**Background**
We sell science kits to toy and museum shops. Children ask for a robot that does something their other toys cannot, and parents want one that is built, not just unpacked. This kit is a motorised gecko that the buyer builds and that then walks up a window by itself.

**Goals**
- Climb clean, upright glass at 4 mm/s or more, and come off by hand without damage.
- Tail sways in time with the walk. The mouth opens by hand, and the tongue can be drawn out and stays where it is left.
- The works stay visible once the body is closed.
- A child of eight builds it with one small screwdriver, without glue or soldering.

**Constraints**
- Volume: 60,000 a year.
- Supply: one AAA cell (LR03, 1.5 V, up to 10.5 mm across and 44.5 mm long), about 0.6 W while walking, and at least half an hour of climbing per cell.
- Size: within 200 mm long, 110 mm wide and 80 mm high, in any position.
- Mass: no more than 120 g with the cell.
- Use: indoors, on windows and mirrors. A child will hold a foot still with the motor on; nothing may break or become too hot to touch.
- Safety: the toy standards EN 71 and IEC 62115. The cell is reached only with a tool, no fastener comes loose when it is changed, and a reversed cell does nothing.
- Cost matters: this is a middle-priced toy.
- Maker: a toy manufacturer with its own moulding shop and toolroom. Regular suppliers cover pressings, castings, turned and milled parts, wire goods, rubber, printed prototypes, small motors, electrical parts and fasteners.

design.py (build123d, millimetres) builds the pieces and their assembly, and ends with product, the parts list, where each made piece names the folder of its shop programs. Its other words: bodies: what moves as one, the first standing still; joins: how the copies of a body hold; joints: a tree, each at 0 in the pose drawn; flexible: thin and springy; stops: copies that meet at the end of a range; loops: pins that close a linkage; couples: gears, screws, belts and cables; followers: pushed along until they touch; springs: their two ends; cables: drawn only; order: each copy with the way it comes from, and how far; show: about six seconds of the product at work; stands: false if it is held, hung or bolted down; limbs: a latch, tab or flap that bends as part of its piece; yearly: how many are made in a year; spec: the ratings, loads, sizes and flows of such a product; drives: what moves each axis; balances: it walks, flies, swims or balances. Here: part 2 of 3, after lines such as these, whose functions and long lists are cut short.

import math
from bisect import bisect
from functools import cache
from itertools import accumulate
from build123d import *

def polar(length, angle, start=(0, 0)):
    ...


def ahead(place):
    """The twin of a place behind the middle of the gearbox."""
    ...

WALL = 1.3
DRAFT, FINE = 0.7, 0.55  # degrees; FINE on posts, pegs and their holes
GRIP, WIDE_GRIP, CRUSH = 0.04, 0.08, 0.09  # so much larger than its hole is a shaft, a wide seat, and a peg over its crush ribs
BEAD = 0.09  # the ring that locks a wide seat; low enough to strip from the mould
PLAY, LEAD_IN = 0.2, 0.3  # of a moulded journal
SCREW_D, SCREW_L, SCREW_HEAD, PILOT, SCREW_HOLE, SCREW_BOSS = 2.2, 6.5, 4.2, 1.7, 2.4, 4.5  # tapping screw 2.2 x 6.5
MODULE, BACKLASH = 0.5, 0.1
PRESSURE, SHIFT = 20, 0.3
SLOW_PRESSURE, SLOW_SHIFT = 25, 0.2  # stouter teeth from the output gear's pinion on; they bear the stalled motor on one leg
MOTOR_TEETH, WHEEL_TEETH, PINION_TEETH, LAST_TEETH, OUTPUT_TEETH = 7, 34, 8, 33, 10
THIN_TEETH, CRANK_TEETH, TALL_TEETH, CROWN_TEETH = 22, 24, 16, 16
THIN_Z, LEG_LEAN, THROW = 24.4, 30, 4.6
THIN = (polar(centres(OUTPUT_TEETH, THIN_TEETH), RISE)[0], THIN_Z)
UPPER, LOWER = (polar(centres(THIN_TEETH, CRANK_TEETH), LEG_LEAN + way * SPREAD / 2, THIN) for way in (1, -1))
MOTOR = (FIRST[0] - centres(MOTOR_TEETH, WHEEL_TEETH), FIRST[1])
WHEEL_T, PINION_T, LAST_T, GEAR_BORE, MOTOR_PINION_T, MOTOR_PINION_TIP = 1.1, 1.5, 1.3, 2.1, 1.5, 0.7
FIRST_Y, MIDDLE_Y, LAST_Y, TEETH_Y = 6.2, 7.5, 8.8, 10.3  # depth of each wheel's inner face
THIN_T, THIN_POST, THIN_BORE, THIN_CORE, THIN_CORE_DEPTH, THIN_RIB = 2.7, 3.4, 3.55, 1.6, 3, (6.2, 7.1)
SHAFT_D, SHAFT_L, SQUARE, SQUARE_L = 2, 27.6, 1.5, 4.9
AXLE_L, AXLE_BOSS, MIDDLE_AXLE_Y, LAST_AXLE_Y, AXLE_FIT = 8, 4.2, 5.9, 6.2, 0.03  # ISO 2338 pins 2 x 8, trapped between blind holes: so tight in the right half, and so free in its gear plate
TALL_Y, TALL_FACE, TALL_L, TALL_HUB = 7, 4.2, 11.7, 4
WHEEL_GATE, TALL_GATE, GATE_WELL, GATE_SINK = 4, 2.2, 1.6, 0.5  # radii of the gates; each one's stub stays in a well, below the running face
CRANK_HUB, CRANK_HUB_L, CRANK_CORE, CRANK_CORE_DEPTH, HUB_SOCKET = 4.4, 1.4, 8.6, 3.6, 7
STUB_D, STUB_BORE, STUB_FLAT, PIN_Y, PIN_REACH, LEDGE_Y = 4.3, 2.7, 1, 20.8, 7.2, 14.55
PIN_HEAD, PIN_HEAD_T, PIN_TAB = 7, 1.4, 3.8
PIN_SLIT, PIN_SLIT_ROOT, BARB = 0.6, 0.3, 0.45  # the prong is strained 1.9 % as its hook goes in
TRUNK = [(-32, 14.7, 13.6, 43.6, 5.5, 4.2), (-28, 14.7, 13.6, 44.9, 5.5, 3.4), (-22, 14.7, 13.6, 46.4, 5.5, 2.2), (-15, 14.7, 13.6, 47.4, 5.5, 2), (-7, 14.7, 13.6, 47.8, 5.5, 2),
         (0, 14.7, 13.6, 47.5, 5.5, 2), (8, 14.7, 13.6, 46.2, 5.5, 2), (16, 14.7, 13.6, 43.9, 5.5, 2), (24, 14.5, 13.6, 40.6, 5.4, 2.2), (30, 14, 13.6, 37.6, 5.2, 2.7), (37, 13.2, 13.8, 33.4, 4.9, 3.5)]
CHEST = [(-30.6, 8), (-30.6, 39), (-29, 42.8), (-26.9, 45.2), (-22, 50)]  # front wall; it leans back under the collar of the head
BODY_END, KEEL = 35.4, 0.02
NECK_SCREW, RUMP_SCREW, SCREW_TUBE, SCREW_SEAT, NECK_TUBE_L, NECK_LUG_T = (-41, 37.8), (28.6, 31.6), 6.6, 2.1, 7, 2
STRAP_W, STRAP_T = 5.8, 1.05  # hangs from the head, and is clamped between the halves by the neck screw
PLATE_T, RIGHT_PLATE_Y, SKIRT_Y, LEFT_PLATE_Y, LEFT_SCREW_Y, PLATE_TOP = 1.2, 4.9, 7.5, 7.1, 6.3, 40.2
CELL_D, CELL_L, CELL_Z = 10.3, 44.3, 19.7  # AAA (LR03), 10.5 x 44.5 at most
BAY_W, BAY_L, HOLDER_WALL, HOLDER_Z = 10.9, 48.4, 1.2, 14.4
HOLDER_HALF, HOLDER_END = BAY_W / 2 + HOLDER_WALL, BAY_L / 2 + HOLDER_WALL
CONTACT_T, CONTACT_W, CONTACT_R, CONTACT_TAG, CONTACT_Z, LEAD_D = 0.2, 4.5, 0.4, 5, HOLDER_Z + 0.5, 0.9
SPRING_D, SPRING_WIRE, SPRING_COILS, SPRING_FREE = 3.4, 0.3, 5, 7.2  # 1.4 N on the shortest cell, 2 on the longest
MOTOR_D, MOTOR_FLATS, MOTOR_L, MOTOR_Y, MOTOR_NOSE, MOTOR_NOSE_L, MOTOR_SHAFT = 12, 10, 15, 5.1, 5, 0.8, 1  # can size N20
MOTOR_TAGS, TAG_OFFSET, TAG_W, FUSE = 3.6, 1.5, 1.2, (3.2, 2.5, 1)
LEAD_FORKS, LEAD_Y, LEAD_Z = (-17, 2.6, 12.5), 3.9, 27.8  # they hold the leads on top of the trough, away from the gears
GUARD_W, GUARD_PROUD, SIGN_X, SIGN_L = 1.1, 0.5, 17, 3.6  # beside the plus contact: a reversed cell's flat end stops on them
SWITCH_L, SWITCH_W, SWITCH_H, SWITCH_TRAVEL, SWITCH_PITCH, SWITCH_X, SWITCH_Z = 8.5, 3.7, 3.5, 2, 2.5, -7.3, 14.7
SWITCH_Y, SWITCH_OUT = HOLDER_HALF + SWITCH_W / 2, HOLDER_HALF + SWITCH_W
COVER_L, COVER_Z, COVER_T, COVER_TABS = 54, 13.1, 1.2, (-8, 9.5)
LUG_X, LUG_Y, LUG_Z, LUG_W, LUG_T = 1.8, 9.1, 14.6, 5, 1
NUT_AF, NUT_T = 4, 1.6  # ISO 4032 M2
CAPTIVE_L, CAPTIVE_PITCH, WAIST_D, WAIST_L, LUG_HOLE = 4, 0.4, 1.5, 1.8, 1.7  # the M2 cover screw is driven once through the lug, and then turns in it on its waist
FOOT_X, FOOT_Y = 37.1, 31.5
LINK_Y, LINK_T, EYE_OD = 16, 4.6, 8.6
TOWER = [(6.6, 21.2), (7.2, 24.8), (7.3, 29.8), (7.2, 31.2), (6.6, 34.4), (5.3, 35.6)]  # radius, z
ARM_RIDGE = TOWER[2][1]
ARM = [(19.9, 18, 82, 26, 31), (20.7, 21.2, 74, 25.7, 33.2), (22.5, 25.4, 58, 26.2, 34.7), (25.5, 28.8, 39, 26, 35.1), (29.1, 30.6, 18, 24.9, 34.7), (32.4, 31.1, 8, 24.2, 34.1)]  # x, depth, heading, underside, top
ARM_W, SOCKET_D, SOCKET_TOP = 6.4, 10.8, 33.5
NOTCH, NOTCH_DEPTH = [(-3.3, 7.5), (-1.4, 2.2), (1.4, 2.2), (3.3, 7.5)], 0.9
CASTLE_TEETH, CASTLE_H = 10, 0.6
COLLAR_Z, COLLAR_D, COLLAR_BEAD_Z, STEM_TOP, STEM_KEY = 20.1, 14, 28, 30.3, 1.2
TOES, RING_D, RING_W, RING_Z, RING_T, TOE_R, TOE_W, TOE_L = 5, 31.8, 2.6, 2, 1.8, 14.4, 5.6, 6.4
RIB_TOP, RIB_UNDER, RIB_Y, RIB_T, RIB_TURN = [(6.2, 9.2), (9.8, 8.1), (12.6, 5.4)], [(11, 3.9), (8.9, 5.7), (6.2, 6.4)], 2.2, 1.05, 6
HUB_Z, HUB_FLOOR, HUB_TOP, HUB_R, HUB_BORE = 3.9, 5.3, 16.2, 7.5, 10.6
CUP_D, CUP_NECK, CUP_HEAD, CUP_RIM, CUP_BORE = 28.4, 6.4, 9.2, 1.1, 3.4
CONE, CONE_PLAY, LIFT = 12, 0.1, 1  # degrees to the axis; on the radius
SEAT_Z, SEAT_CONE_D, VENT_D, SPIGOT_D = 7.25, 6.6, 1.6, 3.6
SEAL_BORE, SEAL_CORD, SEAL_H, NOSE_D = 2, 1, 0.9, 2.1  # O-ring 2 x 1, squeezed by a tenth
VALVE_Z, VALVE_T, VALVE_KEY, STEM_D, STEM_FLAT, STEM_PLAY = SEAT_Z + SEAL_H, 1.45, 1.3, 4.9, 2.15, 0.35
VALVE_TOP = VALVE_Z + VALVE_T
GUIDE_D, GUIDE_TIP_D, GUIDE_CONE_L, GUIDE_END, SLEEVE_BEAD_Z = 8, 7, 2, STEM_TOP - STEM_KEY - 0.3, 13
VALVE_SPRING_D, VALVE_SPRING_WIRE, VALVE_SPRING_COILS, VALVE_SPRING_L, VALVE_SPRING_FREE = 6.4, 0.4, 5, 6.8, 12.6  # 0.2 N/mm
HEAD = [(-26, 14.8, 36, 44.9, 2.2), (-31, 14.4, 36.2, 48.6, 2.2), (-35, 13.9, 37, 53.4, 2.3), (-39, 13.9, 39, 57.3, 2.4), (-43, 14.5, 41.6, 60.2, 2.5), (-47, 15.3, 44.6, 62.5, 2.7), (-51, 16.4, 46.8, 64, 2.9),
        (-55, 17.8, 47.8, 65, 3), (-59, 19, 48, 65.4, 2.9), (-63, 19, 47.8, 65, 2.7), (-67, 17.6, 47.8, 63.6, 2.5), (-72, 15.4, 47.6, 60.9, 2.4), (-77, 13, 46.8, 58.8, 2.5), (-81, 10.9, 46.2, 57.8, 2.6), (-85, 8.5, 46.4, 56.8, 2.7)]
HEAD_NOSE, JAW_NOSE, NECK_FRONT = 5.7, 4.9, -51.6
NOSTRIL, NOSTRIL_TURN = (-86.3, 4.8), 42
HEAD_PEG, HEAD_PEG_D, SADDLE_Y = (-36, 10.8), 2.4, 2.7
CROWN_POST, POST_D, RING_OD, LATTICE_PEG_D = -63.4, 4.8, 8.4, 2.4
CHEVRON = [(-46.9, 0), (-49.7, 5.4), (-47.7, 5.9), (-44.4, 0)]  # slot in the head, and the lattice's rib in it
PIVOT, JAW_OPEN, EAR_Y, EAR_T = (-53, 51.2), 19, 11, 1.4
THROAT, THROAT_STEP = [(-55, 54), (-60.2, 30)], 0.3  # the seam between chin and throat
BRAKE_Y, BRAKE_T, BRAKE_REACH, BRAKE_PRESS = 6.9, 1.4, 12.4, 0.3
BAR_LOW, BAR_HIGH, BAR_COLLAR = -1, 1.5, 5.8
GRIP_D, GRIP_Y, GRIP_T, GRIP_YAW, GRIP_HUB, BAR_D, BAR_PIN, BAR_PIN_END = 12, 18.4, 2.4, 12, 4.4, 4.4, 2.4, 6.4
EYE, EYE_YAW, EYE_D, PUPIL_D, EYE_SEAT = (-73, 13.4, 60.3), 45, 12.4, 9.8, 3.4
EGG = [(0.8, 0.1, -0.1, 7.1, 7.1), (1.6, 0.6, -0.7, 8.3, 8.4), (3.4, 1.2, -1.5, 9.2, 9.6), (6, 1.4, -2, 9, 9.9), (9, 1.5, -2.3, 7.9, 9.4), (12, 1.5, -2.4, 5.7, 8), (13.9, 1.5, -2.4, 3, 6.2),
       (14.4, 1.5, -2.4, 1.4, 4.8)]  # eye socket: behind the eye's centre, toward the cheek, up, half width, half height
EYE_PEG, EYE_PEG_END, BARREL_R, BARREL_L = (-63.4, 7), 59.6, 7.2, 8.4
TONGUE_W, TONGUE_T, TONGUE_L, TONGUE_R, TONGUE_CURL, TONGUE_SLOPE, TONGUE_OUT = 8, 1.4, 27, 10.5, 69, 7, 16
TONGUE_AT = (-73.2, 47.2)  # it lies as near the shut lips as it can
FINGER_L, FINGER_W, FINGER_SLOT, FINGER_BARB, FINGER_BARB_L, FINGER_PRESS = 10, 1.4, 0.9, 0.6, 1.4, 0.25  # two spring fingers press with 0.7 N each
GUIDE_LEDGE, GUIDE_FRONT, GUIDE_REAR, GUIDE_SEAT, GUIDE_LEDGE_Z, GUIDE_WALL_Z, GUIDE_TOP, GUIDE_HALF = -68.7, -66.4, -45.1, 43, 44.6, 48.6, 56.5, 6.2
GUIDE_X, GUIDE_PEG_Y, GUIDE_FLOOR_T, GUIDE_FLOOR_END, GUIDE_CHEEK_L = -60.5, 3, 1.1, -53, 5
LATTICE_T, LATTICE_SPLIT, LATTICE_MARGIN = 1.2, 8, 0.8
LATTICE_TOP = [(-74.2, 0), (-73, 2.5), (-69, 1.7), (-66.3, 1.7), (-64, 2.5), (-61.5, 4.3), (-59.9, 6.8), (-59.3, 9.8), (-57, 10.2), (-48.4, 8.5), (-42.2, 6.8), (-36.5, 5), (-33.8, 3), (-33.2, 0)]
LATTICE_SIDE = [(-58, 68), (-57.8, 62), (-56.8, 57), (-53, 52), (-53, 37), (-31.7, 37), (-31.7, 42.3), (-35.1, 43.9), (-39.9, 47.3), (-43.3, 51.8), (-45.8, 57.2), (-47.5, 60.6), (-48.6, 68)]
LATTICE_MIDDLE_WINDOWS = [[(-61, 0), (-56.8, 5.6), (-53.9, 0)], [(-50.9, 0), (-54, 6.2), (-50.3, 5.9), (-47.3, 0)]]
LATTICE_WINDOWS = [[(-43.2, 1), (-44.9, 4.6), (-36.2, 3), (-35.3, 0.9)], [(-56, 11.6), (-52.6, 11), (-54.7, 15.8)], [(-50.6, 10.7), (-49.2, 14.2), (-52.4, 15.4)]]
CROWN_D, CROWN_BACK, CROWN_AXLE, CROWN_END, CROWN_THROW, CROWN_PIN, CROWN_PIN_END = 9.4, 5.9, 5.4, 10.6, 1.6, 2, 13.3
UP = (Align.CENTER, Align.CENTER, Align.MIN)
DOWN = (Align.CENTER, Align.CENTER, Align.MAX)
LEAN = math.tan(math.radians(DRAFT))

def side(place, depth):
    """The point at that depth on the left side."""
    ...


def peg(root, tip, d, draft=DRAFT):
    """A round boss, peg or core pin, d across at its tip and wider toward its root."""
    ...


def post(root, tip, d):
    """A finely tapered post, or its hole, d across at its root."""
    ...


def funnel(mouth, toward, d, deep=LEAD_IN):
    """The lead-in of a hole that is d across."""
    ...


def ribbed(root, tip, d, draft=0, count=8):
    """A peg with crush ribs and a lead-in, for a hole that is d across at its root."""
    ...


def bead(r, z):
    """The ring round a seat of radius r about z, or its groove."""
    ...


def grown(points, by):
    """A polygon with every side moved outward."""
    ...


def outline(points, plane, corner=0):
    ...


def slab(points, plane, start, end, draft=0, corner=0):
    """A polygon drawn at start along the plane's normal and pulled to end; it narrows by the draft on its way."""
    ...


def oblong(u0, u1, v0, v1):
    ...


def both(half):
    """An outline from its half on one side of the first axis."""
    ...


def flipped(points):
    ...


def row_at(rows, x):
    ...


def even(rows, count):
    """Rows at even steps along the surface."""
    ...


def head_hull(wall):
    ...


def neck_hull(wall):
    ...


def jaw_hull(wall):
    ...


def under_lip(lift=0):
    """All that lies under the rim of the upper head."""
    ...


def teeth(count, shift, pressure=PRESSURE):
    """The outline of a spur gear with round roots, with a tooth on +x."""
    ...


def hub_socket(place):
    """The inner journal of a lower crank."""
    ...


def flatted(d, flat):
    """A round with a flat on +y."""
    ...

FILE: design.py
def make_leg_pin():
    """Split; its flat lets it in one way only, with the hook toward the middle of the crank. Its head bears on z = 0."""
    d, flat, ledge = STUB_BORE - 0.1, STUB_FLAT - 0.05, LEDGE_Y - PIN_Y - 0.15
    with BuildPart() as pin:
        with BuildSketch(Plane.XZ):
            Polygon((0, 0), (d / 2, 0), (PIN_HEAD / 2, 0.04), (PIN_HEAD / 2, PIN_HEAD_T - 0.6), (PIN_HEAD / 2 - 0.7, PIN_HEAD_T), (0, PIN_HEAD_T + 0.2), align=None)
        revolve(axis=Axis.Z)
        extrude(flatted(d, flat), PIN_REACH, dir=(0, 0, -1))
        hook = [Wire.make_circle(d / 2, Plane((x, 0, z))) for x, z in ((0.05, -PIN_REACH), (-BARB - 0.05, ledge - 0.1), (-BARB - 0.05, ledge))]  # as round as the bore that it passes
        add(Solid.make_loft(hook, ruled=True) & slab(oblong(-d, 0, -flat, flat), Plane.XY, -PIN_REACH, 0))
        with BuildSketch(Plane.XZ):
            with Locations((0, -PIN_REACH)):
                SlotOverall(2 * (PIN_REACH - PIN_SLIT_ROOT), PIN_SLIT, rotation=90)
        extrude(amount=d, both=True, mode=Mode.SUBTRACT)
        with BuildSketch(Plane.YZ) as tab:
            Polygon(*[(y, z) for z, y in both([(0.5, 3.3), (PIN_TAB - 1, 3.1), (PIN_TAB, 1.7)])], align=None)
            fillet(vertices().filter_by(lambda v: v.Y > 1), 1)
        extrude(tab.sketch, 0.9, both=True)
    return pin.part


def gate_well(r):
    return peg((r, 0, 0), (r, 0, GATE_SINK), GATE_WELL, 10)


def make_thin_gear():
    with BuildPart() as gear:
        extrude(teeth(THIN_TEETH, -SLOW_SHIFT, SLOW_PRESSURE), THIN_T)
        Hole(THIN_BORE / 2)
        add(funnel((0, 0, THIN_T), (0, 0, 0), THIN_BORE), mode=Mode.SUBTRACT)
    return gear.part


def make_double_gear():
    with BuildPart() as gear:
        extrude(teeth(WHEEL_TEETH, -SHIFT), WHEEL_T)
        extrude(teeth(PINION_TEETH, SHIFT), WHEEL_T + PINION_T)
        Hole(GEAR_BORE / 2)
        add([funnel((0, 0, 0), (0, 0, 1), GEAR_BORE), gate_well(WHEEL_GATE)], mode=Mode.SUBTRACT)
    return gear.part


def make_output_gear():
    """The third double gear; its long pinion turns both right thin gears."""
    top = TEETH_Y + THIN_T - LAST_Y
    with BuildPart() as gear:
        extrude(teeth(LAST_TEETH, -SHIFT), LAST_T)
        extrude(teeth(OUTPUT_TEETH, SLOW_SHIFT, SLOW_PRESSURE), top)
        Hole(GEAR_BORE / 2)
        add([funnel((0, 0, top), (0, 0, 0), GEAR_BORE), gate_well(WHEEL_GATE)], mode=Mode.SUBTRACT)
    return gear.part


def make_motor_pinion():
    """The ends of its teeth taper, and find their way into the first wheel as the body is closed."""
    face = teeth(MOTOR_TEETH, SHIFT)
    with BuildPart() as gear:
        extrude(face, MOTOR_PINION_T)
        add(Solid.make_loft([Pos(0, 0, MOTOR_PINION_T) * face.wire(), Pos(0, 0, MOTOR_PINION_T + MOTOR_PINION_TIP) * face.wire().scale(0.75)], ruled=True))
        Hole((MOTOR_SHAFT - 0.01) / 2)  # the knurl of the motor's shaft bites into it
    return gear.part


def make_tall_gear():
    """Pressed on the rear shaft; it turns the crown gear once a stride."""
    with BuildPart() as gear:
        extrude(teeth(TALL_TEETH, 0), TALL_FACE)
        add(peg((0, 0, TALL_FACE), (0, 0, TALL_L), TALL_HUB))
        Hole((SHAFT_D - GRIP) / 2)
        add(peg((0, 0, TALL_L), (0, 0, TALL_FACE + 1), SHAFT_D + 0.05), mode=Mode.SUBTRACT)  # leads the shaft in
        add(gate_well(TALL_GATE), mode=Mode.SUBTRACT)
    return gear.part


def make_crown_gear():
    """z = 0 lies on the tall gear's axis; the pin stands on +y."""
    pitch, r = MODULE * TALL_TEETH / 2, MODULE * CROWN_TEETH / 2
    root, tip = pitch + 1.3 * MODULE, pitch - 0.8 * MODULE
    with BuildPart() as gear:
        with BuildSketch(Plane.XZ):
            Polygon((0, TALL_HUB / 2 + 0.25), (0.8, TALL_HUB / 2 + 0.25), (1.1, root), (CROWN_D / 2, root), (CROWN_D / 2, CROWN_BACK), (CROWN_AXLE / 2, CROWN_BACK), (CROWN_AXLE / 2, CROWN_END - 0.3),
                    (CROWN_AXLE / 2 - 0.05, CROWN_END), (0, CROWN_END), align=None)
        revolve(axis=Axis.Z)
        tooth = slab([(-0.42, root), (-0.1, tip), (0.1, tip), (0.42, root)], Plane.YZ, r - 0.3, CROWN_D / 2 - 0.05)
        with PolarLocations(0, CROWN_TEETH):
            add(tooth)
        add(peg((0, CROWN_THROW, CROWN_END), (0, CROWN_THROW, CROWN_PIN_END), CROWN_PIN, 0))
        add(peg((0, -0.7, CROWN_END), (0, -0.7, CROWN_BACK), 2), mode=Mode.SUBTRACT)
    return gear.part


def make_shaft():
    """Ties a left and a right upper crank together by its square ends; knurled for the tall gear."""
    with BuildPart() as shaft:
        Cylinder(SHAFT_D / 2, SHAFT_L)
        chamfer(shaft.edges().filter_by(GeomType.CIRCLE), LEAD_IN)
        with BuildSketch(*(Plane.XY.offset(way * (SHAFT_L - SQUARE_L) / 2) for way in (1, -1))):
            Circle(SHAFT_D)
            Rectangle(SQUARE, SQUARE, mode=Mode.SUBTRACT)
        extrude(amount=SQUARE_L / 2, both=True, mode=Mode.SUBTRACT)
    return shaft.part


def make_axle():
    with BuildPart() as pin:
        Cylinder(SHAFT_D / 2, AXLE_L, align=UP)
        chamfer(pin.edges().filter_by(GeomType.CIRCLE), 0.2)
    return pin.part


# ---------------------------------------------------------------- battery unit

def bay(half, low, grow=0):
    """The section of the cell's trough, open downward."""
    a, b = polar(half, DRAFT, (0, CELL_Z)), (half + (CELL_Z - low) * LEAN + grow, low)
    points = [Vector(0, *p) for p in (a, (0, CELL_Z + half), ahead(a), ahead(b), b)]
    return Face(Wire([Edge.make_three_point_arc(*points[:3]), *(Edge.make_line(p, q) for p, q in zip(points[2:], points[3:] + points[:1]))]))


def can(grow=0):
    """The motor's section."""
    return Face(Wire.make_circle(MOTOR_D / 2 + grow)) & Face.make_rect(MOTOR_D + 6, MOTOR_FLATS + 2 * grow)


def make_battery_holder():
    """Trough for the cell, with the motor's cradle above and the switch's pocket on its left."""
    out, plan = TEETH_Y - 0.2, both([(-HOLDER_END + 0.1, 8), (-HOLDER_END, 0)][::-1] + [(HOLDER_END - 0.1, 8), (HOLDER_END, 0)])
    with BuildPart() as holder:
        extrude(bay(HOLDER_HALF - 0.07, HOLDER_Z), HOLDER_END + 1, both=True)
        add(slab(plan, Plane.XY, HOLDER_Z, 30), mode=Mode.INTERSECT)
        with BuildSketch(Plane.XZ):
            with Locations(MOTOR):
                add(can(HOLDER_WALL))
            Polygon(*oblong(MOTOR[0] - 2, MOTOR[0] + 2, CELL_Z + 4, MOTOR[1]), align=None)
            with Locations(MOTOR):
                add(can(-WIDE_GRIP / 2), mode=Mode.SUBTRACT)
        extrude(amount=2.2, both=True)
        for place in (THIN, ahead(THIN)):  # sockets for the thin gears' posts
            add(peg(side(place, 0), side(place, out), THIN_POST + 2))
            add(post(side(place, TRUNK[0][1] - WALL / 2), side(place, HOLDER_HALF), THIN_POST), mode=Mode.SUBTRACT)
        for place in (LOWER, ahead(LOWER)):
            add(peg(side(place, 2), side(place, TEETH_Y - 0.1), HUB_SOCKET))
            add([hub_socket(place), peg(side(place, TEETH_Y), side(place, HOLDER_HALF), CRANK_HUB - 1.4)], mode=Mode.SUBTRACT)
        for x in LEAD_FORKS:
            add(slab(oblong(x - 0.65, x + 0.65, CELL_Z + 3, LEAD_Z + 1.7), Plane.XZ, 0, LEAD_Y + 1.7, DRAFT))
            add(slab(oblong(x - 1, x + 1, LEAD_Z - LEAD_D / 2 - 0.02, LEAD_Z + LEAD_D / 2 + 0.02), Plane.XZ, LEAD_Y + 1.7, LEAD_Y - LEAD_D / 2, FINE), mode=Mode.SUBTRACT)
        for x in (-14, 14):  # pads against the right gear plate
            add(peg((x, HOLDER_HALF - 0.6, CELL_Z), (x, SKIRT_Y - 0.1, CELL_Z), 1.8))
        pocket = oblong(SWITCH_X - SWITCH_L / 2, SWITCH_X + SWITCH_L / 2, SWITCH_Z, SWITCH_Z + SWITCH_H)
        add(slab(grown(pocket, 1.1), Plane.XZ, HOLDER_HALF - 1, out, DRAFT))
        add(slab(pocket, Plane.XZ, out, HOLDER_HALF, FINE), mode=Mode.SUBTRACT)
        for low, high, reach, start in ((SWITCH_Z - 2, SWITCH_Z + 1, 2.5, HOLDER_HALF), (SWITCH_Z + 1, SWITCH_Z + SWITCH_H + 1.5, SWITCH_PITCH + 0.6, SWITCH_Y - 0.6)):
            add(slab(oblong(SWITCH_X - reach, SWITCH_X + reach, low, high), Plane.XZ, out, start, FINE), mode=Mode.SUBTRACT)
        add(holder_room(), mode=Mode.SUBTRACT)
    return holder.part


def holder_room():
    """The bay, with its plus and minus signs, the guards of the plus contact, and notches for the contacts and for the cover's tabs and lug."""
    guard, roof = CONTACT_X - GUARD_PROUD, CELL_Z + BAY_W / 2
    with BuildPart() as room:
        extrude(bay(BAY_W / 2, HOLDER_Z - 2), BAY_L / 2 + 1, both=True)
        add(slab(oblong(-BAY_L / 2 - 0.04, BAY_L / 2 + 0.04, -8, 8), Plane.XY, HOLDER_Z - 2, 30, DRAFT), mode=Mode.INTERSECT)
        for way in (1, -1):
            near = way * (CONTACT_W / 2 + 0.1)
            add(slab([(BAY_L / 2 + 0.1, CONTACT_Z), (guard, CONTACT_Z + 2), (guard - 0.1, roof + 1), (HOLDER_END, roof + 1)], Plane.XZ, near, near + way * GUARD_W), mode=Mode.SUBTRACT)
        with BuildSketch(Plane.XY.offset(roof + 0.15)):
            with Locations((SIGN_X, 0), (-SIGN_X, 0)):
                Rectangle(SIGN_L, 0.7)
            with Locations((SIGN_X, 0)):
                Rectangle(0.7, SIGN_L)
        extrude(amount=-1, mode=Mode.ADD)
        add(slab(oblong(-HOLDER_END - 1, HOLDER_END + 1, -CONTACT_W / 2 - 0.1, CONTACT_W / 2 + 0.1), Plane.XY, HOLDER_Z - 2, CONTACT_Z))
        add(slab(oblong(-HOLDER_END - 1, HOLDER_END + 1, -HOLDER_HALF, HOLDER_HALF), Plane.XY, HOLDER_Z - 2, HOLDER_Z))
        for x in COVER_TABS:
            add(slab(oblong(x - 2.3, x + 2.3, 4, 8), Plane.XY, HOLDER_Z - 2, HOLDER_Z + 2.4))
        add(slab(oblong(LUG_X - LUG_W / 2 - 0.3, LUG_X + LUG_W / 2 + 0.3, -8, -4), Plane.XY, HOLDER_Z - 2, LUG_Z + LUG_T + 0.2))
    return room.part


def make_battery_cover():
    edge, rim = HOLDER_HALF - 0.05, TRUNK[0][2] + WALL + KEEL * 8 + 0.05
    with BuildPart() as cover:
        with BuildSketch(Plane.XY.offset(COVER_Z)):
            RectangleRounded(COVER_L, 2 * edge, 0.8)
        extrude(amount=COVER_T)
        for x in COVER_TABS:  # they hook over the edge of the hatch
            tab = [(edge - 1.1, COVER_Z), (edge, COVER_Z), (edge, rim), (edge + 1.3, rim), (edge + 1.3, rim + 1), (edge - 1.1, rim + 1)]
            add(slab(tab, Plane.YZ, x - 2, x + 2))
        with BuildSketch(Plane.XY.offset(LUG_Z)):
            with Locations((LUG_X, -LUG_Y)):
                Circle(LUG_W / 2)
                Rectangle(LUG_W, LUG_Y - edge + 1.1, align=(Align.CENTER, Align.MIN))
                Circle(LUG_HOLE / 2, mode=Mode.SUBTRACT)
        extrude(amount=LUG_T)
        add(slab(oblong(LUG_X - LUG_W / 2, LUG_X + LUG_W / 2, -edge, 1.1 - edge), Plane.XY, COVER_Z, LUG_Z))
    return cover.part


# The contact's middle line from the tag on: a straight, then the bend that follows it
CONTACT_GAP, CONTACT_FREE = HOLDER_WALL, 3.5  # the tag is bent so many degrees further than it sits, and grips the end wall
CONTACT_RUNS = [(CONTACT_TAG, 90), (CONTACT_GAP - 2 * CONTACT_R, 90), (7, 0)]
CONTACT_X = HOLDER_END - HOLDER_WALL / 2 - CONTACT_GAP / 2 - CONTACT_T  # of its face in the bay
SPRING_L = 2 * CONTACT_X - CELL_L


def make_contact():
    """Clips on the bay's end wall from below; x points out of the bay, and z = 0 lies inside the bend."""
    r, at, way, skins = CONTACT_R + CONTACT_T / 2, (CONTACT_GAP / 2 + CONTACT_T / 2, CONTACT_R + CONTACT_TAG), -90, ([], [])
    for run, turn in CONTACT_RUNS:
        end = polar(run, way, at)
        centre = polar(r, way - math.copysign(90, turn), end)
        spot = lambda share: polar(r, way + math.copysign(90, turn) - turn * share, centre)
        for skin, across in zip(skins, (90, -90)):
            off = lambda p, share=0: Vector(polar(CONTACT_T / 2, way - turn * share + across, p))
            skin.append(Edge.make_line(off(at), off(end)))
            if turn:
                skin.append(Edge.make_three_point_arc(*(off(spot(s), s) for s in (0, 0.5, 1))))
        at, way = spot(1), way - turn
    tips = [Edge.make_line(skins[0][k] @ t, skins[1][k] @ t) for k, t in ((0, 0), (-1, 1))]
    with BuildPart() as contact:
        with BuildSketch(Plane.XZ):
            add(Face(Wire(skins[0] + skins[1] + tips)))
        extrude(amount=CONTACT_W / 2, both=True)
    return contact.part


def make_cell_spring():
    with BuildPart() as spring:
        Cylinder(SPRING_D / 2, SPRING_L, align=UP)
        Hole(SPRING_D / 2 - SPRING_WIRE)
    return spring.part


# ---------------------------------------------------------------- bought parts

def make_motor():
    with BuildPart() as motor:
        extrude(can(), -MOTOR_L, dir=(0, 0, 1))
        chamfer(motor.edges().group_by(Axis.Z)[-1], 0.4)
        Cylinder(MOTOR_NOSE / 2, MOTOR_NOSE_L, align=UP)
        Cylinder(MOTOR_SHAFT / 2 + 0.02, 8, mode=Mode.SUBTRACT)
        with Locations(*[(-TAG_OFFSET, way * MOTOR_TAGS, -MOTOR_L) for way in (1, -1)]):
            Box(TAG_W, 0.3, 1.5, align=DOWN)
    return motor.part


def make_motor_shaft():
    with BuildPart() as shaft:
        with Locations((0, 0, -3.9)):
            Cylinder(MOTOR_SHAFT / 2, 7, align=UP)
    return shaft.part


def make_capacitor():
    """100 nF across the motor's tags; in the motor's frame."""
    with BuildPart() as part:
        with Locations((-2.4, 0, -MOTOR_L - 1.2)):
            Box(2.6, 3.6, 1.8)
        fillet(part.edges(), 0.7)
        with Locations(Location((-1.7, 0, -MOTOR_L - 1.1), (90, 0, 0))):
            Cylinder(0.25, 2 * MOTOR_TAGS - 0.3)
    return part.part


def make_fuse():
    """It lies on the motor's end cap, whose warmth helps it trip, with one end on the lower tag; in the motor's frame."""
    with BuildPart() as part:
        with Locations((-TAG_OFFSET - (TAG_W + FUSE[0]) / 2, MOTOR_TAGS, -MOTOR_L)):
            Box(*FUSE, align=DOWN)
    return part.part


def make_cell():
    with BuildPart() as cell:
        Cylinder(CELL_D / 2, CELL_L - 1.2, align=UP)
        chamfer(cell.edges().filter_by(GeomType.CIRCLE), 0.4)
        Cylinder(1.85, CELL_L, align=UP)
    return cell.part


def make_switch():
    with BuildPart() as body:
        Box(SWITCH_L - 0.4, SWITCH_W - 0.4, SWITCH_H, align=UP)
        with Locations((0, 0, 0.8)):
            Box(SWITCH_L, SWITCH_W, SWITCH_H - 0.8, align=UP)
        with Locations((0, 0, SWITCH_H)):
            Box(2 + SWITCH_TRAVEL + 0.2, 1.7, 2, mode=Mode.SUBTRACT)
        with GridLocations(SWITCH_PITCH, 0, 3, 1):
            Box(0.6, 0.4, 2.7, align=DOWN)
    return body.part


def make_switch_lever():
    with BuildPart() as lever:
        with Locations((-SWITCH_TRAVEL / 2, 0, SWITCH_H - 0.95)):
            Box(2, 1.5, 2.95, align=UP)
    return lever.part


def pan_screw(d, length, head, high, point):
    with BuildPart() as screw:
        with BuildSketch(Plane.XZ):
            Polygon((0, -length), (point[0], -length), (d / 2, point[1] - length), (d / 2, 0), (head / 2, 0), (head / 2, 0.55 * high), (0.32 * head, high), (0, high), align=None)
        revolve(axis=Axis.Z)
        with BuildSketch(Plane.XY.offset(high)):
            Rectangle(2.1, 0.5)
            Rectangle(0.5, 2.1)
        extrude(amount=-0.9, mode=Mode.SUBTRACT)
    return screw.part


def make_screw():
    return pan_screw(SCREW_D, SCREW_L, SCREW_HEAD, 1.8, (0.2, 1.8))


def make_cover_screw():
    with BuildPart() as screw:
        add(pan_screw(2, CAPTIVE_L, 4, 1.6, (0.75, 0.25)))
        with BuildSketch():
            Circle(2)
            Circle(WAIST_D / 2, mode=Mode.SUBTRACT)
        extrude(amount=-WAIST_L, mode=Mode.SUBTRACT)
    return screw.part


def make_nut():
    with BuildPart() as nut:
        with BuildSketch():
            RegularPolygon(NUT_AF / 2, 6, major_radius=False)
            Circle(1, mode=Mode.SUBTRACT)
        extrude(amount=NUT_T)
    return nut.part


# ---------------------------------------------------------------- legs and feet; drawn for the left rear, where the body lies toward +y

LEG_EYES = [(x + THROW - FOOT_X, z) for x, z in (UPPER, LOWER)]
LINK_OUT = LINK_Y + LINK_T - FOOT_Y  # depths from the foot's axis
LINK_IN = LINK_Y - FOOT_Y


def arm_plane(x, depth, way):
    along = polar(1, -way)
    return Plane((x - FOOT_X, FOOT_Y - depth, 0), x_dir=(-along[1], along[0], 0), z_dir=(*along, 0))


def arm_groove(grow=0):
    """Cores the arm from below, clear of the link and of the tower."""
    return Solid.make_loft([outline(grown([(-1.4, 22), (1.4, 22), (1.1, top - 1.9), (-1.1, top - 1.9)], grow), arm_plane(*place).offset(shift))
                            for (*place, _, top), shift in zip(ARM[1:5], (1.6 - grow, 0, 0, grow - 0.6))])


def link_room():
    """All that lies inward of the link's outer face, which falls away from the ridge."""
    edge = 16 * LEAN - LINK_OUT
    return slab([(edge, ARM_RIDGE - 16), (60, ARM_RIDGE - 16), (60, ARM_RIDGE + 16), (edge, ARM_RIDGE + 16), (-LINK_OUT, ARM_RIDGE)], Plane.YZ, -32, -5)


def leg(mirrored):
    w, (upper, lower) = ARM_W / 2, LEG_EYES
    with BuildPart() as part:
        with BuildSketch(Plane.XZ):
            Polygon((0, TOWER[0][1]), *TOWER, (0, TOWER[-1][1]), align=None)
        revolve(axis=Axis.Z)
        add(Solid.make_loft([outline([(v, z) for z, v in both([(low, w - 1), (ARM_RIDGE, w), (top - 0.9, w - 0.2), (top, w - 1.1)])], arm_plane(*place)) for *place, low, top in ARM]))
        with BuildPart() as link:
            with BuildSketch(Plane.XZ.offset(LINK_OUT)):
                with Locations(((upper[0] + lower[0]) / 2, (upper[1] + lower[1]) / 2)):
                    SlotCenterToCenter(math.dist(upper, lower), EYE_OD, rotation=LEG_LEAN - 90)
            extrude(amount=LINK_T, dir=(0, 1, 0), taper=DRAFT)
            add(link_room(), mode=Mode.INTERSECT)
        with BuildSketch(Plane.XZ.offset(LINK_IN)):
            with Locations(((upper[0] + lower[0]) / 2, (upper[1] + lower[1]) / 2)):
                SlotOverall(9, 4.6, rotation=LEG_LEAN - 90)
        extrude(amount=LINK_T - 1.7, mode=Mode.SUBTRACT)
        for eye in LEG_EYES:
            add(peg(side(eye, LINK_IN), side(eye, LINK_OUT), STUB_D + PLAY, 0), mode=Mode.SUBTRACT)
            add(peg(side(eye, LINK_IN), side(eye, LINK_IN + 0.4), STUB_D + PLAY, 45), mode=Mode.SUBTRACT)
        add(arm_groove(), mode=Mode.SUBTRACT)
        add(peg((0, 0, TOWER[0][1]), (0, 0, SOCKET_TOP), SOCKET_D - 2 * (SOCKET_TOP - TOWER[0][1]) * LEAN), mode=Mode.SUBTRACT)
        add(peg((0, 0, TOWER[0][1]), (0, 0, TOWER[0][1] + 1.2), SOCKET_D - 0.1, 14), mode=Mode.SUBTRACT)  # leads the collar in
        add(bead(SOCKET_D / 2 - (COLLAR_BEAD_Z - TOWER[0][1]) * LEAN + 0.02, COLLAR_BEAD_Z), mode=Mode.SUBTRACT)
        with BuildSketch(Plane.XY.offset(TOWER[-1][1])):
            with PolarLocations(0, 2):
                Polygon(*NOTCH, align=None)
        extrude(amount=-NOTCH_DEPTH, mode=Mode.SUBTRACT)
        with BuildSketch(Plane.XY.offset(TOWER[0][1])):
            with PolarLocations(6, CASTLE_TEETH):
                Rectangle(3, 2)
        extrude(amount=CASTLE_H + 0.1, mode=Mode.SUBTRACT)
        if mirrored:
            mirror(about=Plane.YZ, mode=Mode.REPLACE)
    return part.part


def make_leg_a():
    """Left rear and right front."""
    return leg(False)


def make_leg_b():
    """Left front and right rear."""
    return leg(True)


def tower_section(z, r, narrow):
    """Ten sides: a wide one toward each toe, and a narrow one between."""
    return outline([polar(r, 90 + (k + 0.5) * 360 / TOES + way * narrow) for k in range(TOES) for way in (-1, 1)], Plane.XY.offset(z))


def stem(play=0):
    """The valve's stem; the collar holds its flat while the screw is driven."""
    sections = []
    for z in (VALVE_TOP, STEM_TOP):
        more = play - (z - VALVE_TOP) * LEAN
        sections.append(Pos(0, 0, z) * flatted(STEM_D + 2 * more, STEM_FLAT + more).wire())
    return Solid.make_loft(sections, ruled=True)


def seat_cone(z):
    """The radius of the lower cone, in the seat."""
    return SEAT_CONE_D / 2 + (z - SEAT_Z) * math.tan(math.radians(CONE))


def guide_cone(z):
    """The radius of the upper cone, on the sleeve's tube."""
    return GUIDE_TIP_D / 2 + (GUIDE_END - z) * math.tan(math.radians(CONE))


def hub_seat(z):
    """The radius of what is pressed into the ring's hub."""
    return (HUB_BORE + WIDE_GRIP) / 2 - (HUB_TOP - z) * LEAN


def rib_place(way):
    return Location((0, way * RIB_Y, 0), (0, 0, -way * RIB_TURN))

def make_foot_ring():
    """Five toes on twin ribs; the ring presses the cup's lip on the glass when the cup is flat."""
    with BuildPart() as rib:
        with BuildSketch(Plane.XZ):
            with BuildLine():
                ThreePointArc(*RIB_TOP)
                Polyline(RIB_TOP[-1], (RIB_TOP[-1][0], RIB_UNDER[0][1]), RIB_UNDER[0])
                ThreePointArc(*RIB_UNDER)
                Line(RIB_UNDER[-1], RIB_TOP[0])
            make_face()
        extrude(amount=RIB_T, both=True)
        add(slab(oblong(0, RING_D, -RIB_T / 2, RIB_T / 2), Plane.XY, HUB_Z, HUB_TOP, DRAFT), mode=Mode.INTERSECT)
    with BuildPart() as toe:
        for z, less in ((RING_Z, 0), (RING_Z + 2.1, 0), (RING_Z + 4.1, 1.9)):
            with BuildSketch(Plane.XY.offset(z)):
                with Locations((TOE_R, 0)):
                    SlotOverall(TOE_L - less, TOE_W - less)
        loft(ruled=True)
        add(slab([(10, 6.5), (TOE_R, 5.5), (19, 4.1), (19, 8), (10, 8)], Plane.XZ, -4, 4), mode=Mode.SUBTRACT)
        add([rib_place(way) * rib.part for way in (1, -1)])
    with BuildPart() as ring:
        with BuildSketch(Plane.XY.offset(RING_Z)):
            Circle(RING_D / 2)
            Circle(RING_D / 2 - RING_W, mode=Mode.SUBTRACT)
        extrude(amount=RING_T)
        chamfer(ring.edges().group_by(Axis.Z)[-1], 0.4)
        add(Solid.make_loft([tower_section(HUB_Z, HUB_R, 14), tower_section(HUB_TOP, HUB_R - 0.25, 10.5)], ruled=True))
        with PolarLocations(0, TOES, 90):
            add(toe.part)
        add(peg((0, 0, HUB_TOP), (0, 0, HUB_FLOOR), HUB_BORE - 2 * (HUB_TOP - HUB_FLOOR) * LEAN), mode=Mode.SUBTRACT)
        add(bead(HUB_BORE / 2 - (HUB_TOP - SLEEVE_BEAD_Z) * LEAN + 0.02, SLEEVE_BEAD_Z), mode=Mode.SUBTRACT)
        Hole(CUP_NECK / 2)
    return ring.part


def make_suction_cup():
    """The seat's spigot stretches its hollow neck, and the seat clamps its head."""
    r, neck, head, bore = CUP_D / 2, CUP_NECK / 2, CUP_HEAD / 2, CUP_BORE / 2
    with BuildPart() as cup:
        with BuildSketch(Plane.XZ):
            with BuildLine():
                ThreePointArc((r, 0.3), (9.3, 2.2), (4.8, HUB_Z - 0.3))
                Polyline((4.8, HUB_Z - 0.3), (4.4, HUB_Z), (neck, HUB_Z), (neck, HUB_FLOOR), (head, HUB_FLOOR), (head, HUB_FLOOR + CUP_RIM), (bore, HUB_FLOOR + CUP_RIM), (bore + 0.05, 2.2))
                ThreePointArc((bore + 0.05, 2.2), (7.5, 1.5), (r - 0.9, 0))
                Polyline((r - 0.9, 0), (r, 0), (r, 0.3))
            make_face()
        revolve(axis=Axis.Z)
    return cup.part


def make_foot_seat():
    """The flat seat round the vent, and the lower cone; a slot in the cone takes the valve's key"""
    under, top, spigot, vent = HUB_FLOOR + 0.85 * CUP_RIM, VALVE_TOP + LIFT, SPIGOT_D / 2, VENT_D / 2
    with BuildPart() as seat:
        with BuildSketch(Plane.XZ):
            Polygon((vent, HUB_Z), (spigot - 0.2, HUB_Z), (spigot, HUB_Z + 0.5), (spigot, under), (hub_seat(under) - LEAD_IN, under), (hub_seat(under + 0.5), under + 0.5), (hub_seat(top), top),
                    (seat_cone(top), top), (seat_cone(SEAT_Z), SEAT_Z), (NOSE_D / 2 + 0.25, SEAT_Z), (vent, SEAT_Z - 0.9), align=None)
        revolve(axis=Axis.Z)
        add(slab(oblong(-VALVE_KEY / 2 - 0.3, VALVE_KEY / 2 + 0.3, 0, HUB_BORE), Plane.XY, top, VALVE_Z - 0.4, FINE), mode=Mode.SUBTRACT)
    return seat.part


def make_foot_valve():
    """It hangs from the leg. Its nose carries the O-ring, and its disc lifts the foot by the sleeve if the spring is overcome"""
    nose, rim = NOSE_D / 2, lambda z: (seat_cone(z) - CONE_PLAY, z)
    with BuildPart() as valve:
        with BuildSketch(Plane.XZ):
            Polygon((0, SEAT_Z - 0.4), (nose - 0.25, SEAT_Z - 0.4), (nose + BEAD, SEAT_Z + 0.05), (nose, SEAT_Z + 0.25), (nose, VALVE_Z), rim(VALVE_Z), rim(VALVE_TOP), (0, VALVE_TOP), align=None)
        revolve(axis=Axis.Z)
        add(slab(oblong(-VALVE_KEY / 2, VALVE_KEY / 2, STEM_D / 2, HUB_BORE / 2 - 0.6), Plane.XY, VALVE_TOP, VALVE_TOP - 1.2))
        add(stem())
        chamfer(valve.edges().group_by(Axis.Z)[-1], 0.2)
        add(post((0, 0, STEM_TOP), (0, 0, HUB_TOP), PILOT + 0.05), mode=Mode.SUBTRACT)
    return valve.part


def make_valve_seal():
    with BuildPart() as seal:
        Torus((SEAL_BORE + SEAL_CORD) / 2, SEAL_CORD / 2)
    return seal.part


def make_valve_spring():
    with BuildPart() as spring:
        Cylinder(VALVE_SPRING_D / 2, VALVE_SPRING_L, align=UP)
        Hole(VALVE_SPRING_D / 2 - VALVE_SPRING_WIRE)
    return spring.part


def air_way():
    """A notch from the valve's chamber to the groove on top of the sleeve."""
    low = VALVE_TOP + LIFT
    notch = lambda inner, top: slab(oblong(-0.65, 0.65, -HUB_BORE / 2 - 0.2, -inner), Plane.XY, low, top, FINE)
    return notch(GUIDE_D / 2 + 0.3, HUB_TOP + 1.2) + notch(VALVE_SPRING_D / 2 - 0.5, low + 0.8)


def make_foot_sleeve():
    """Caps the ring's hub, holds the seat down and houses the spring; its tube ends in the upper cone and stands clear of the stem."""
    low, top, shoulder, cone = VALVE_TOP + LIFT, COLLAR_Z - 0.2, VALVE_TOP + VALVE_SPRING_L, GUIDE_END - GUIDE_CONE_L
    pocket, bore = VALVE_SPRING_D / 2 + 0.15, lambda z: (STEM_D / 2 + STEM_PLAY - (z - VALVE_TOP) * LEAN, z)
    with BuildPart() as sleeve:
        add(Solid.make_loft([tower_section(HUB_TOP, HUB_R - 0.5, 12), tower_section(top, HUB_R - 0.56, 12)], ruled=True))
        with BuildSketch(Plane.XZ):
            Polygon((0, HUB_TOP + 1.1), (5.2, HUB_TOP + 1.1), (5.3, top), (0, top), align=None)
        revolve(axis=Axis.Z, mode=Mode.SUBTRACT)
        with BuildSketch(Plane.XZ):
            Polygon((0, low), (hub_seat(low) - LEAD_IN, low), (hub_seat(low + 0.5), low + 0.5), (hub_seat(HUB_TOP), HUB_TOP), (GUIDE_D / 2 + 0.04, HUB_TOP), (guide_cone(cone), cone),
                    (guide_cone(GUIDE_END), GUIDE_END), (0, GUIDE_END), align=None)
        revolve(axis=Axis.Z)
        add(bead(hub_seat(SLEEVE_BEAD_Z), SLEEVE_BEAD_Z))
        with BuildSketch(Plane.XZ):
            Polygon((0, low), (pocket, low), (pocket - (shoulder - low) * LEAN, shoulder), bore(shoulder), bore(GUIDE_END), (0, GUIDE_END), align=None)
        revolve(axis=Axis.Z, mode=Mode.SUBTRACT)
        add(air_way(), mode=Mode.SUBTRACT)
    return sleeve.part


def make_foot_collar():
    """A thimble, pressed into the leg's socket, locked by its ring and keyed by its teeth. It ends in the upper cone, and the foot's screw holds the valve in its top."""
    rim, top, bore = TOWER[0][1], STEM_TOP + PLATE_T, GUIDE_D / 2 + STEM_PLAY
    seat, cone = lambda z: (SOCKET_D + WIDE_GRIP) / 2 - (z - rim) * LEAN, lambda z: (guide_cone(z) + CONE_PLAY, z)
    with BuildPart() as collar:
        with BuildSketch(Plane.XZ):
            Polygon((bore, COLLAR_Z), (COLLAR_D / 2, COLLAR_Z), (COLLAR_D / 2, rim), (seat(rim), rim), (seat(top - 0.5), top - 0.5), (seat(top) - 0.3, top), (0, top), (0, STEM_TOP - STEM_KEY),
                    cone(STEM_TOP - STEM_KEY), cone(GUIDE_END - GUIDE_CONE_L - 1), align=None)
        revolve(axis=Axis.Z)
        add(bead(seat(COLLAR_BEAD_Z), COLLAR_BEAD_Z))
        with BuildSketch(Plane.XY.offset(rim)):
            with PolarLocations(6, CASTLE_TEETH):
                Rectangle(1.6, 1.8)
        extrude(amount=CASTLE_H)
        add(stem(0.03), mode=Mode.SUBTRACT)
        with Locations((0, 0, top)):
            Hole(SCREW_HOLE / 2)
    return collar.part


# ---------------------------------------------------------------- head

def eye_plane(way):
    """At the eye's centre; z points back into the head, and y is up."""
    back = polar(1, -way * EYE_YAW)
    return Plane((EYE[0], way * EYE[1], EYE[2]), x_dir=(-back[1], back[0], 0), z_dir=(*back, 0))


def eye_barrel(way, grow=0):
    """What of eye and socket dips into the head: round below, and upright above, so that it goes in from the top."""
    r, eye = BARREL_R + grow, EYE_D / 2 + grow / 2
    with BuildPart() as barrel_part:
        with BuildSketch(Plane.XZ) as plan:
            with BuildLine():
                ThreePointArc((0, -eye), polar(eye, -45), (eye, 0))
                Polyline((eye, 0), (r, 1.7 - grow), (r, EYE_SEAT + 0.6))
                ThreePointArc((r, EYE_SEAT + 0.6), (0.7 * r, 0.85 * (BARREL_L + grow)), (0, BARREL_L + grow))
                Line((0, BARREL_L + grow), (0, -eye))
            make_face()
        revolve(axis=Axis.Z, revolution_arc=-180)
        extrude(plan.sketch.face(), 9, dir=(0, 1, 0))
        extrude(plan.sketch.face().rotate(Axis.Z, 180), 9, dir=(0, 1, 0))
    return eye_plane(way) * barrel_part.part


def eye_peg(way):
    """Root and tip of the peg under an eye socket"""
    return [(EYE_PEG[0], way * EYE_PEG[1], z) for z in (EYE[2] + 5, EYE_PEG_END)]


def grip_notch(open_below=False, start=EAR_Y + EAR_T + 0.1):
    """Room for both grip discs."""
    r, notches = GRIP_D / 2 + 0.2, []
    for way in (1, -1):
        notch = peg(side(PIVOT, way * start), side(PIVOT, way * 25), 2 * r, 0)
        notches.append(notch + slab(oblong(PIVOT[0] - r, PIVOT[0] + r, 40, PIVOT[1]), Plane.XZ, way * start, way * 25) if open_below else notch)
    return notches


def make_upper_head():
    rim = NECK_SCREW[1] + SCREW_TUBE / 2 + 0.1
    with BuildPart() as head:
        add(head_hull(0))
        with BuildSketch(Plane.XY.offset(50)):
            for way in (1, -1):
                with Locations((NOSTRIL[0], way * NOSTRIL[1])):
                    SlotOverall(3.4, 1.7, rotation=way * NOSTRIL_TURN)
        add(extrude(amount=10, mode=Mode.PRIVATE) - head_hull(0.4), mode=Mode.SUBTRACT)
        add(head_hull(WALL), mode=Mode.SUBTRACT)
        add(under_lip(), mode=Mode.SUBTRACT)
        with BuildPart(mode=Mode.PRIVATE) as inside:
            add(peg((CROWN_POST, 0, 70), (CROWN_POST, 0, PIVOT[1] + BAR_HIGH), POST_D + 0.9))
            add(ribbed((CROWN_POST, 0, 55), (CROWN_POST, 0, PIVOT[1] - 1.3), POST_D))
            add(slab(oblong(NECK_SCREW[0] - 0.7, NECK_SCREW[0] + 0.7, -6.5, 6.5), Plane.XY, 59, rim, DRAFT))
            x, z = NECK_SCREW
            add(slab(grown(oblong(x - STRAP_W / 2, x + STRAP_W / 2, 0, STRAP_T), (61 - rim) * math.tan(math.radians(FINE))), Plane.XY, 61, z - STRAP_W / 2, FINE))
            for way in (1, -1):
                x, y = HEAD_PEG[0], way * HEAD_PEG[1]
                add(peg((x, y, 52), (x, y, 39.6), HEAD_PEG_D + 1.6))
                add(peg((EYE_PEG[0], way * EYE_PEG[1], 66), (EYE_PEG[0], way * EYE_PEG[1], EYE_PEG_END), LATTICE_PEG_D + 2))
        add(inside.part & (head_hull(WALL / 2) + slab(oblong(-46, -36, -1, 2), Plane.XY, 30, 45)))
        add(peg(side(NECK_SCREW, 1), side(NECK_SCREW, -2), SCREW_HOLE, 0), mode=Mode.SUBTRACT)
        for way in (1, -1):
            x, y = HEAD_PEG[0], way * HEAD_PEG[1]
            add(ribbed((x, y, 40), (x, y, 34.6), HEAD_PEG_D, FINE))
            add(eye_barrel(way, 0.3), mode=Mode.SUBTRACT)
            add(post(*eye_peg(way), LATTICE_PEG_D), mode=Mode.SUBTRACT)
        add([peg((CROWN_POST, 0, 70), (CROWN_POST, 0, 62), LATTICE_PEG_D, 0), peg((CROWN_POST, 0, 49), (CROWN_POST, 0, 62), LATTICE_PEG_D + 0.1, FINE), slab(both(CHEVRON), Plane.XY, 55, 70)], mode=Mode.SUBTRACT)
        add(grip_notch(open_below=True), mode=Mode.SUBTRACT)
    return head.part


def make_lattice():
    """Lies on the head; a peg holds it, and a rib in the head's slot clocks it."""
    with BuildPart() as lattice:
        with BuildSketch(Plane.XY.offset(46)):
            Polygon(*both(LATTICE_TOP)[::-1], align=None)
        extrude(amount=24)
        for way in (1, -1):
            add(slab(LATTICE_SIDE, Plane.XZ, way * LATTICE_SPLIT, way * 24))
        for window in [*map(both, LATTICE_MIDDLE_WINDOWS), *LATTICE_WINDOWS, *map(flipped, LATTICE_WINDOWS)]:
            add(slab(window, Plane.XY, 44, 72), mode=Mode.SUBTRACT)
        add([*grip_notch(open_below=True), under_lip(LATTICE_MARGIN)], mode=Mode.SUBTRACT)
        add(head_hull(-LATTICE_T - 0.1), mode=Mode.INTERSECT)
        add(head_hull(-0.1), mode=Mode.SUBTRACT)
        crest = row_at(HEAD[::-1], CROWN_POST)[3]
        add(ribbed((CROWN_POST, 0, crest + 0.7), (CROWN_POST, 0, crest - 3), LATTICE_PEG_D))
        add((slab(grown(both(CHEVRON), -0.1), Plane.XY, 55, 70) & head_hull(-0.7)) - head_hull(WALL))
    return lattice.part


def egg(way):
    return eye_plane(way) * Solid.make_loft([Wire.make_ellipse(high, wide, Plane((way * out, up, back), x_dir=(0, -1, 0), z_dir=(0, 0, 1))) for back, out, up, wide, high in even(EGG, 16)])


def eye_bore(way):
    r = EYE_D / 2
    with BuildPart() as bore:
        with BuildSketch(Plane.XZ):
            Polygon((0, -9), (r + 0.4, -9), (r + 0.25, EGG[0][0]), (r, EGG[0][0] + 0.3), (r, EYE_SEAT), (r - 2, EYE_SEAT), (r - 2.1, EYE_SEAT + 1.6), (2.5, BARREL_L - WALL - 0.3), (0, BARREL_L - WALL), align=None)
        revolve(axis=Axis.Z)
    return eye_plane(way) * bore.part


def eye_socket(way):
    with BuildPart() as socket:
        add(egg(way))
        add(head_hull(-0.25) - eye_barrel(way), mode=Mode.SUBTRACT)
        add(eye_bore(way), mode=Mode.SUBTRACT)
        add(ribbed(*eye_peg(way), LATTICE_PEG_D, FINE))
    return socket.part


def make_eye_socket_left():
    return eye_socket(-1)


def make_eye_socket_right():
    return eye_socket(1)


def dome(outer, inner):
    """A half ball about the origin, on a skirt that reaches the seat at +z."""
    with BuildPart() as part:
        with BuildSketch(Plane.XZ):
            with BuildLine():
                ThreePointArc((0, -outer), polar(outer, -45), (outer, 0))
                Polyline((outer, 0), (outer, EYE_SEAT - 0.3), (outer - 0.2, EYE_SEAT), (inner + 0.2, EYE_SEAT), (inner, EYE_SEAT - 0.4), (inner, 0))
                ThreePointArc((inner, 0), polar(inner, -45), (0, -inner))
                Line((0, -inner), (0, -outer))
            make_face()
        revolve(axis=Axis.Z)
    return part.part


def make_eye():
    step = EGG[0][0] + 0.3
    with BuildPart() as eye:
        add(ribbed((0, 0, step), (0, 0, EYE_SEAT), EYE_D, FINE, count=24))
        add(dome(EYE_D / 2, (PUPIL_D + PLAY) / 2).split(Plane.XY.offset(step), Keep.BOTTOM))
        add(peg((0, 0, EYE_SEAT), (0, 0, 0), PUPIL_D + PLAY), mode=Mode.SUBTRACT)
    return eye.part


def make_pupil():
    """Shut in between the clear eye and the seat in the socket."""
    return dome(PUPIL_D / 2, PUPIL_D / 2 - 1.2)


NECK_SIDE = [(CHEST[0][0], 10), (CHEST[0][0] - 42 * LEAN, 52), (NECK_FRONT + 0.8, 52), (NECK_FRONT + 0.6, 42), (NECK_FRONT - 0.7, 29), (NECK_FRONT - 0.9, 10)]


def make_neck():
    """Its saddles and the rib of the upper head close round the body's screw tube; the open jaw stops on the saddles."""
    x, z = NECK_SCREW
    with BuildPart() as neck:
        add(neck_hull(0))
        add(neck_hull(WALL), mode=Mode.SUBTRACT)
        with BuildPart(mode=Mode.PRIVATE) as inside:
            for y in (1, -1):
                add(slab(oblong(x - 4.85, x + 4.85, y * SADDLE_Y - 0.85, y * SADDLE_Y + 0.85), Plane.XY, 13, z + 1.7, DRAFT))
                add(peg((HEAD_PEG[0], y * HEAD_PEG[1], 16), (HEAD_PEG[0], y * HEAD_PEG[1], 38.4), HEAD_PEG_D + 2))
            with BuildSketch(Plane.XZ):
                with Locations((x, z + 3)):
                    SlotCenterToCenter(6, SCREW_TUBE + 0.1, rotation=90)
            extrude(amount=NECK_TUBE_L, both=True, mode=Mode.SUBTRACT)
        add(inside.part & neck_hull(WALL / 2))
        add(under_lip(-0.05), mode=Mode.INTERSECT)
        add(slab(NECK_SIDE, Plane.XZ, -20, 20), mode=Mode.INTERSECT)
        add(grip_notch(), mode=Mode.SUBTRACT)
        for y in (HEAD_PEG[1], -HEAD_PEG[1]):
            add(post((HEAD_PEG[0], y, 40), (HEAD_PEG[0], y, 26), HEAD_PEG_D), mode=Mode.SUBTRACT)
    return neck.part


JAW_BACK = [(-48.8, 56), (-49, 46), (-52, 30), (-40, 30), (-40, 56)]


def ear(way):
    """The tapered blade from which an ear of the jaw is cut."""
    middle, half = way * (EAR_Y + EAR_T / 2), EAR_T / 2 + 14 * LEAN
    return slab(oblong(PIVOT[0] - 3.9, PIVOT[0] + 3.9, middle - half, middle + half), Plane.XY, PIVOT[1] - 16, PIVOT[1] + 4, DRAFT)


def make_jaw():
    """It swings freely on the hubs of the grip discs; its throat slides into the neck."""
    x, z = PIVOT
    with BuildPart() as jaw:
        add(jaw_hull(0))
        add(slab([*THROAT, *JAW_BACK[-2:]], Plane.XZ, -20, 20), mode=Mode.SUBTRACT)
        add(jaw_hull(THROAT_STEP))
        add(jaw_hull(WALL), mode=Mode.SUBTRACT)
        add(under_lip(-0.15), mode=Mode.INTERSECT)
        add(grip_notch(start=EAR_Y - 1), mode=Mode.SUBTRACT)
        with BuildPart(mode=Mode.PRIVATE) as inside:
            for way in (1, -1):
                add(peg((GUIDE_X, way * GUIDE_PEG_Y, 35), (GUIDE_X, way * GUIDE_PEG_Y, GUIDE_SEAT), HEAD_PEG_D + 1.9))
                add(ear(way))
                add(peg((-81.5, way * 8.2, 43), (-81.5, way * 7.9, 47), 2, 8))
        add(inside.part & jaw_hull(WALL / 2))
        for way in (1, -1):
            add(ear(way) & (peg(side(PIVOT, -20), side(PIVOT, 20), 7.4, 0) + slab(oblong(x - 5, x + 5, 47, z), Plane.XZ, -20, 20)))
            add(peg((-81.5, way * 7.9, 46.8), (-81.5, way * 7.7, 49.8), 0.6, 12))  # fang
            add(post((GUIDE_X, way * GUIDE_PEG_Y, GUIDE_SEAT), (GUIDE_X, way * GUIDE_PEG_Y, GUIDE_SEAT - 5.5), HEAD_PEG_D), mode=Mode.SUBTRACT)
        add(peg(side(PIVOT, -20), side(PIVOT, 20), GRIP_HUB + PLAY, 0), mode=Mode.SUBTRACT)
        add(slab(JAW_BACK, Plane.XZ, -20, 20), mode=Mode.SUBTRACT)
    return jaw.part


TONGUE_PLANE = Plane((TONGUE_AT[0], 0, TONGUE_AT[1]), x_dir=(polar(1, -TONGUE_SLOPE)[0], 0, polar(1, -TONGUE_SLOPE)[1]), z_dir=(polar(1, 90 - TONGUE_SLOPE)[0], 0, polar(1, 90 - TONGUE_SLOPE)[1]))


def tongue_x(along):
    return TONGUE_PLANE.from_local_coords((along, 0, TONGUE_T / 2)).X


def tongue_layer(low, high):
    """All that lies between two heights over the tongue's underside."""
    return TONGUE_PLANE * slab(oblong(-20, 50, -20, 20), Plane.XY, low, high)


def guide_shaft(x0, x1, half, end):
    """A room in the tongue guide that is so large at the tongue's height, and widens toward its end above or below."""
    z, out = TONGUE_AT[1] - 2, math.copysign(6, end - TONGUE_AT[1])
    return slab(grown(oblong(x0, x1, -half, half), abs(end - z) * math.tan(math.radians(FINE))), Plane.XY, end, z - out, FINE)


BRAKE_PAD = GUIDE_HALF - (PIVOT[1] + BAR_HIGH - GUIDE_SEAT) * math.tan(math.radians(FINE)) - BRAKE_PRESS
GUIDE_SHOULDER, GUIDE_STOP = tongue_x(TONGUE_L - TONGUE_OUT - FINGER_BARB_L) - 0.1, tongue_x(TONGUE_L) + 0.1


def brake_groove(way):
    """Up the outside of a cheek; it ends in a ramp just over the arm's pad."""
    top = PIVOT[1] + BAR_HIGH
    floor = lambda z: (BRAKE_PAD - 0.02 - (top - z) * math.tan(math.radians(FINE)), z)
    profile = [floor(GUIDE_SEAT - 1), floor(top), (GUIDE_HALF + 0.2, top + 1), (GUIDE_HALF + 0.2, GUIDE_SEAT - 1)]
    return slab([(way * y, z) for y, z in profile], Plane.YZ, GUIDE_LEDGE - 1, PIVOT[0] - BRAKE_REACH + 1.8)


def make_tongue_guide():
    """A trough for the tongue, with a strap between two floors, so that it needs no slide. The tongue's barbs stop at the strap's shoulders and at the rear lips; the head bar's arms rub on the tall cheeks."""
    throat, trough, top, floor = (TONGUE_W + PLAY) / 2, TONGUE_W / 2 + FINGER_BARB, TONGUE_T + PLAY / 2, -PLAY / 2
    cheek = GUIDE_FRONT + GUIDE_CHEEK_L
    with BuildPart() as guide:
        add(slab(oblong(GUIDE_LEDGE, GUIDE_REAR, -GUIDE_HALF, GUIDE_HALF), Plane.XY, GUIDE_SEAT, GUIDE_TOP, FINE))
        add(slab([(GUIDE_LEDGE - 1, GUIDE_LEDGE_Z), (GUIDE_FRONT, GUIDE_LEDGE_Z), (GUIDE_FRONT + 0.15, GUIDE_TOP), (GUIDE_LEDGE - 1, GUIDE_TOP)], Plane.XZ, -8, 8), mode=Mode.SUBTRACT)
        add(slab([(cheek, GUIDE_TOP), (cheek + 3, GUIDE_WALL_Z), (GUIDE_REAR, GUIDE_WALL_Z), (GUIDE_REAR, GUIDE_TOP)], Plane.XZ, -8, 8), mode=Mode.SUBTRACT)
        for way in (1, -1):  # the arms' grooves and lead-ins
            add(brake_groove(way), mode=Mode.SUBTRACT)
            add(slab([(way * (GUIDE_HALF - 0.5), GUIDE_TOP), (way * GUIDE_HALF, GUIDE_TOP - 1), (way * GUIDE_HALF, GUIDE_TOP)], Plane.YZ, GUIDE_LEDGE, GUIDE_REAR), mode=Mode.SUBTRACT)
        add(slab(oblong(GUIDE_LEDGE + 0.2, GUIDE_FRONT - 0.1, -2, 2), Plane.XY, GUIDE_LEDGE_Z, GUIDE_WALL_Z, FINE) & tongue_layer(-9, floor))  # the front floor
        add([guide_shaft(GUIDE_SHOULDER, GUIDE_STOP, trough, GUIDE_TOP + 1) & tongue_layer(floor, 20),
             guide_shaft(GUIDE_LEDGE, GUIDE_X, trough, GUIDE_TOP + 1) & tongue_layer(top + GUIDE_FLOOR_T, 20),
             guide_shaft(GUIDE_FLOOR_END, GUIDE_STOP, trough, GUIDE_TOP + 1), guide_shaft(GUIDE_FLOOR_END, GUIDE_REAR + 1, throat - FINGER_W, GUIDE_TOP + 1),
             guide_shaft(GUIDE_FRONT - 0.1, GUIDE_SHOULDER + 0.1, throat, GUIDE_SEAT - 1) & tongue_layer(-9, top),
             guide_shaft(GUIDE_FRONT, GUIDE_FLOOR_END + 1, throat, GUIDE_SEAT - 1) & tongue_layer(-9, floor - GUIDE_FLOOR_T)], mode=Mode.SUBTRACT)
        for y in (GUIDE_PEG_Y, -GUIDE_PEG_Y):
            add(peg((GUIDE_X, y, GUIDE_SEAT + 2), (GUIDE_X, y, GUIDE_SEAT), HEAD_PEG_D + 1, 0))
            add(ribbed((GUIDE_X, y, GUIDE_SEAT), (GUIDE_X, y, GUIDE_SEAT - 3.5), HEAD_PEG_D, FINE))
    return guide.part
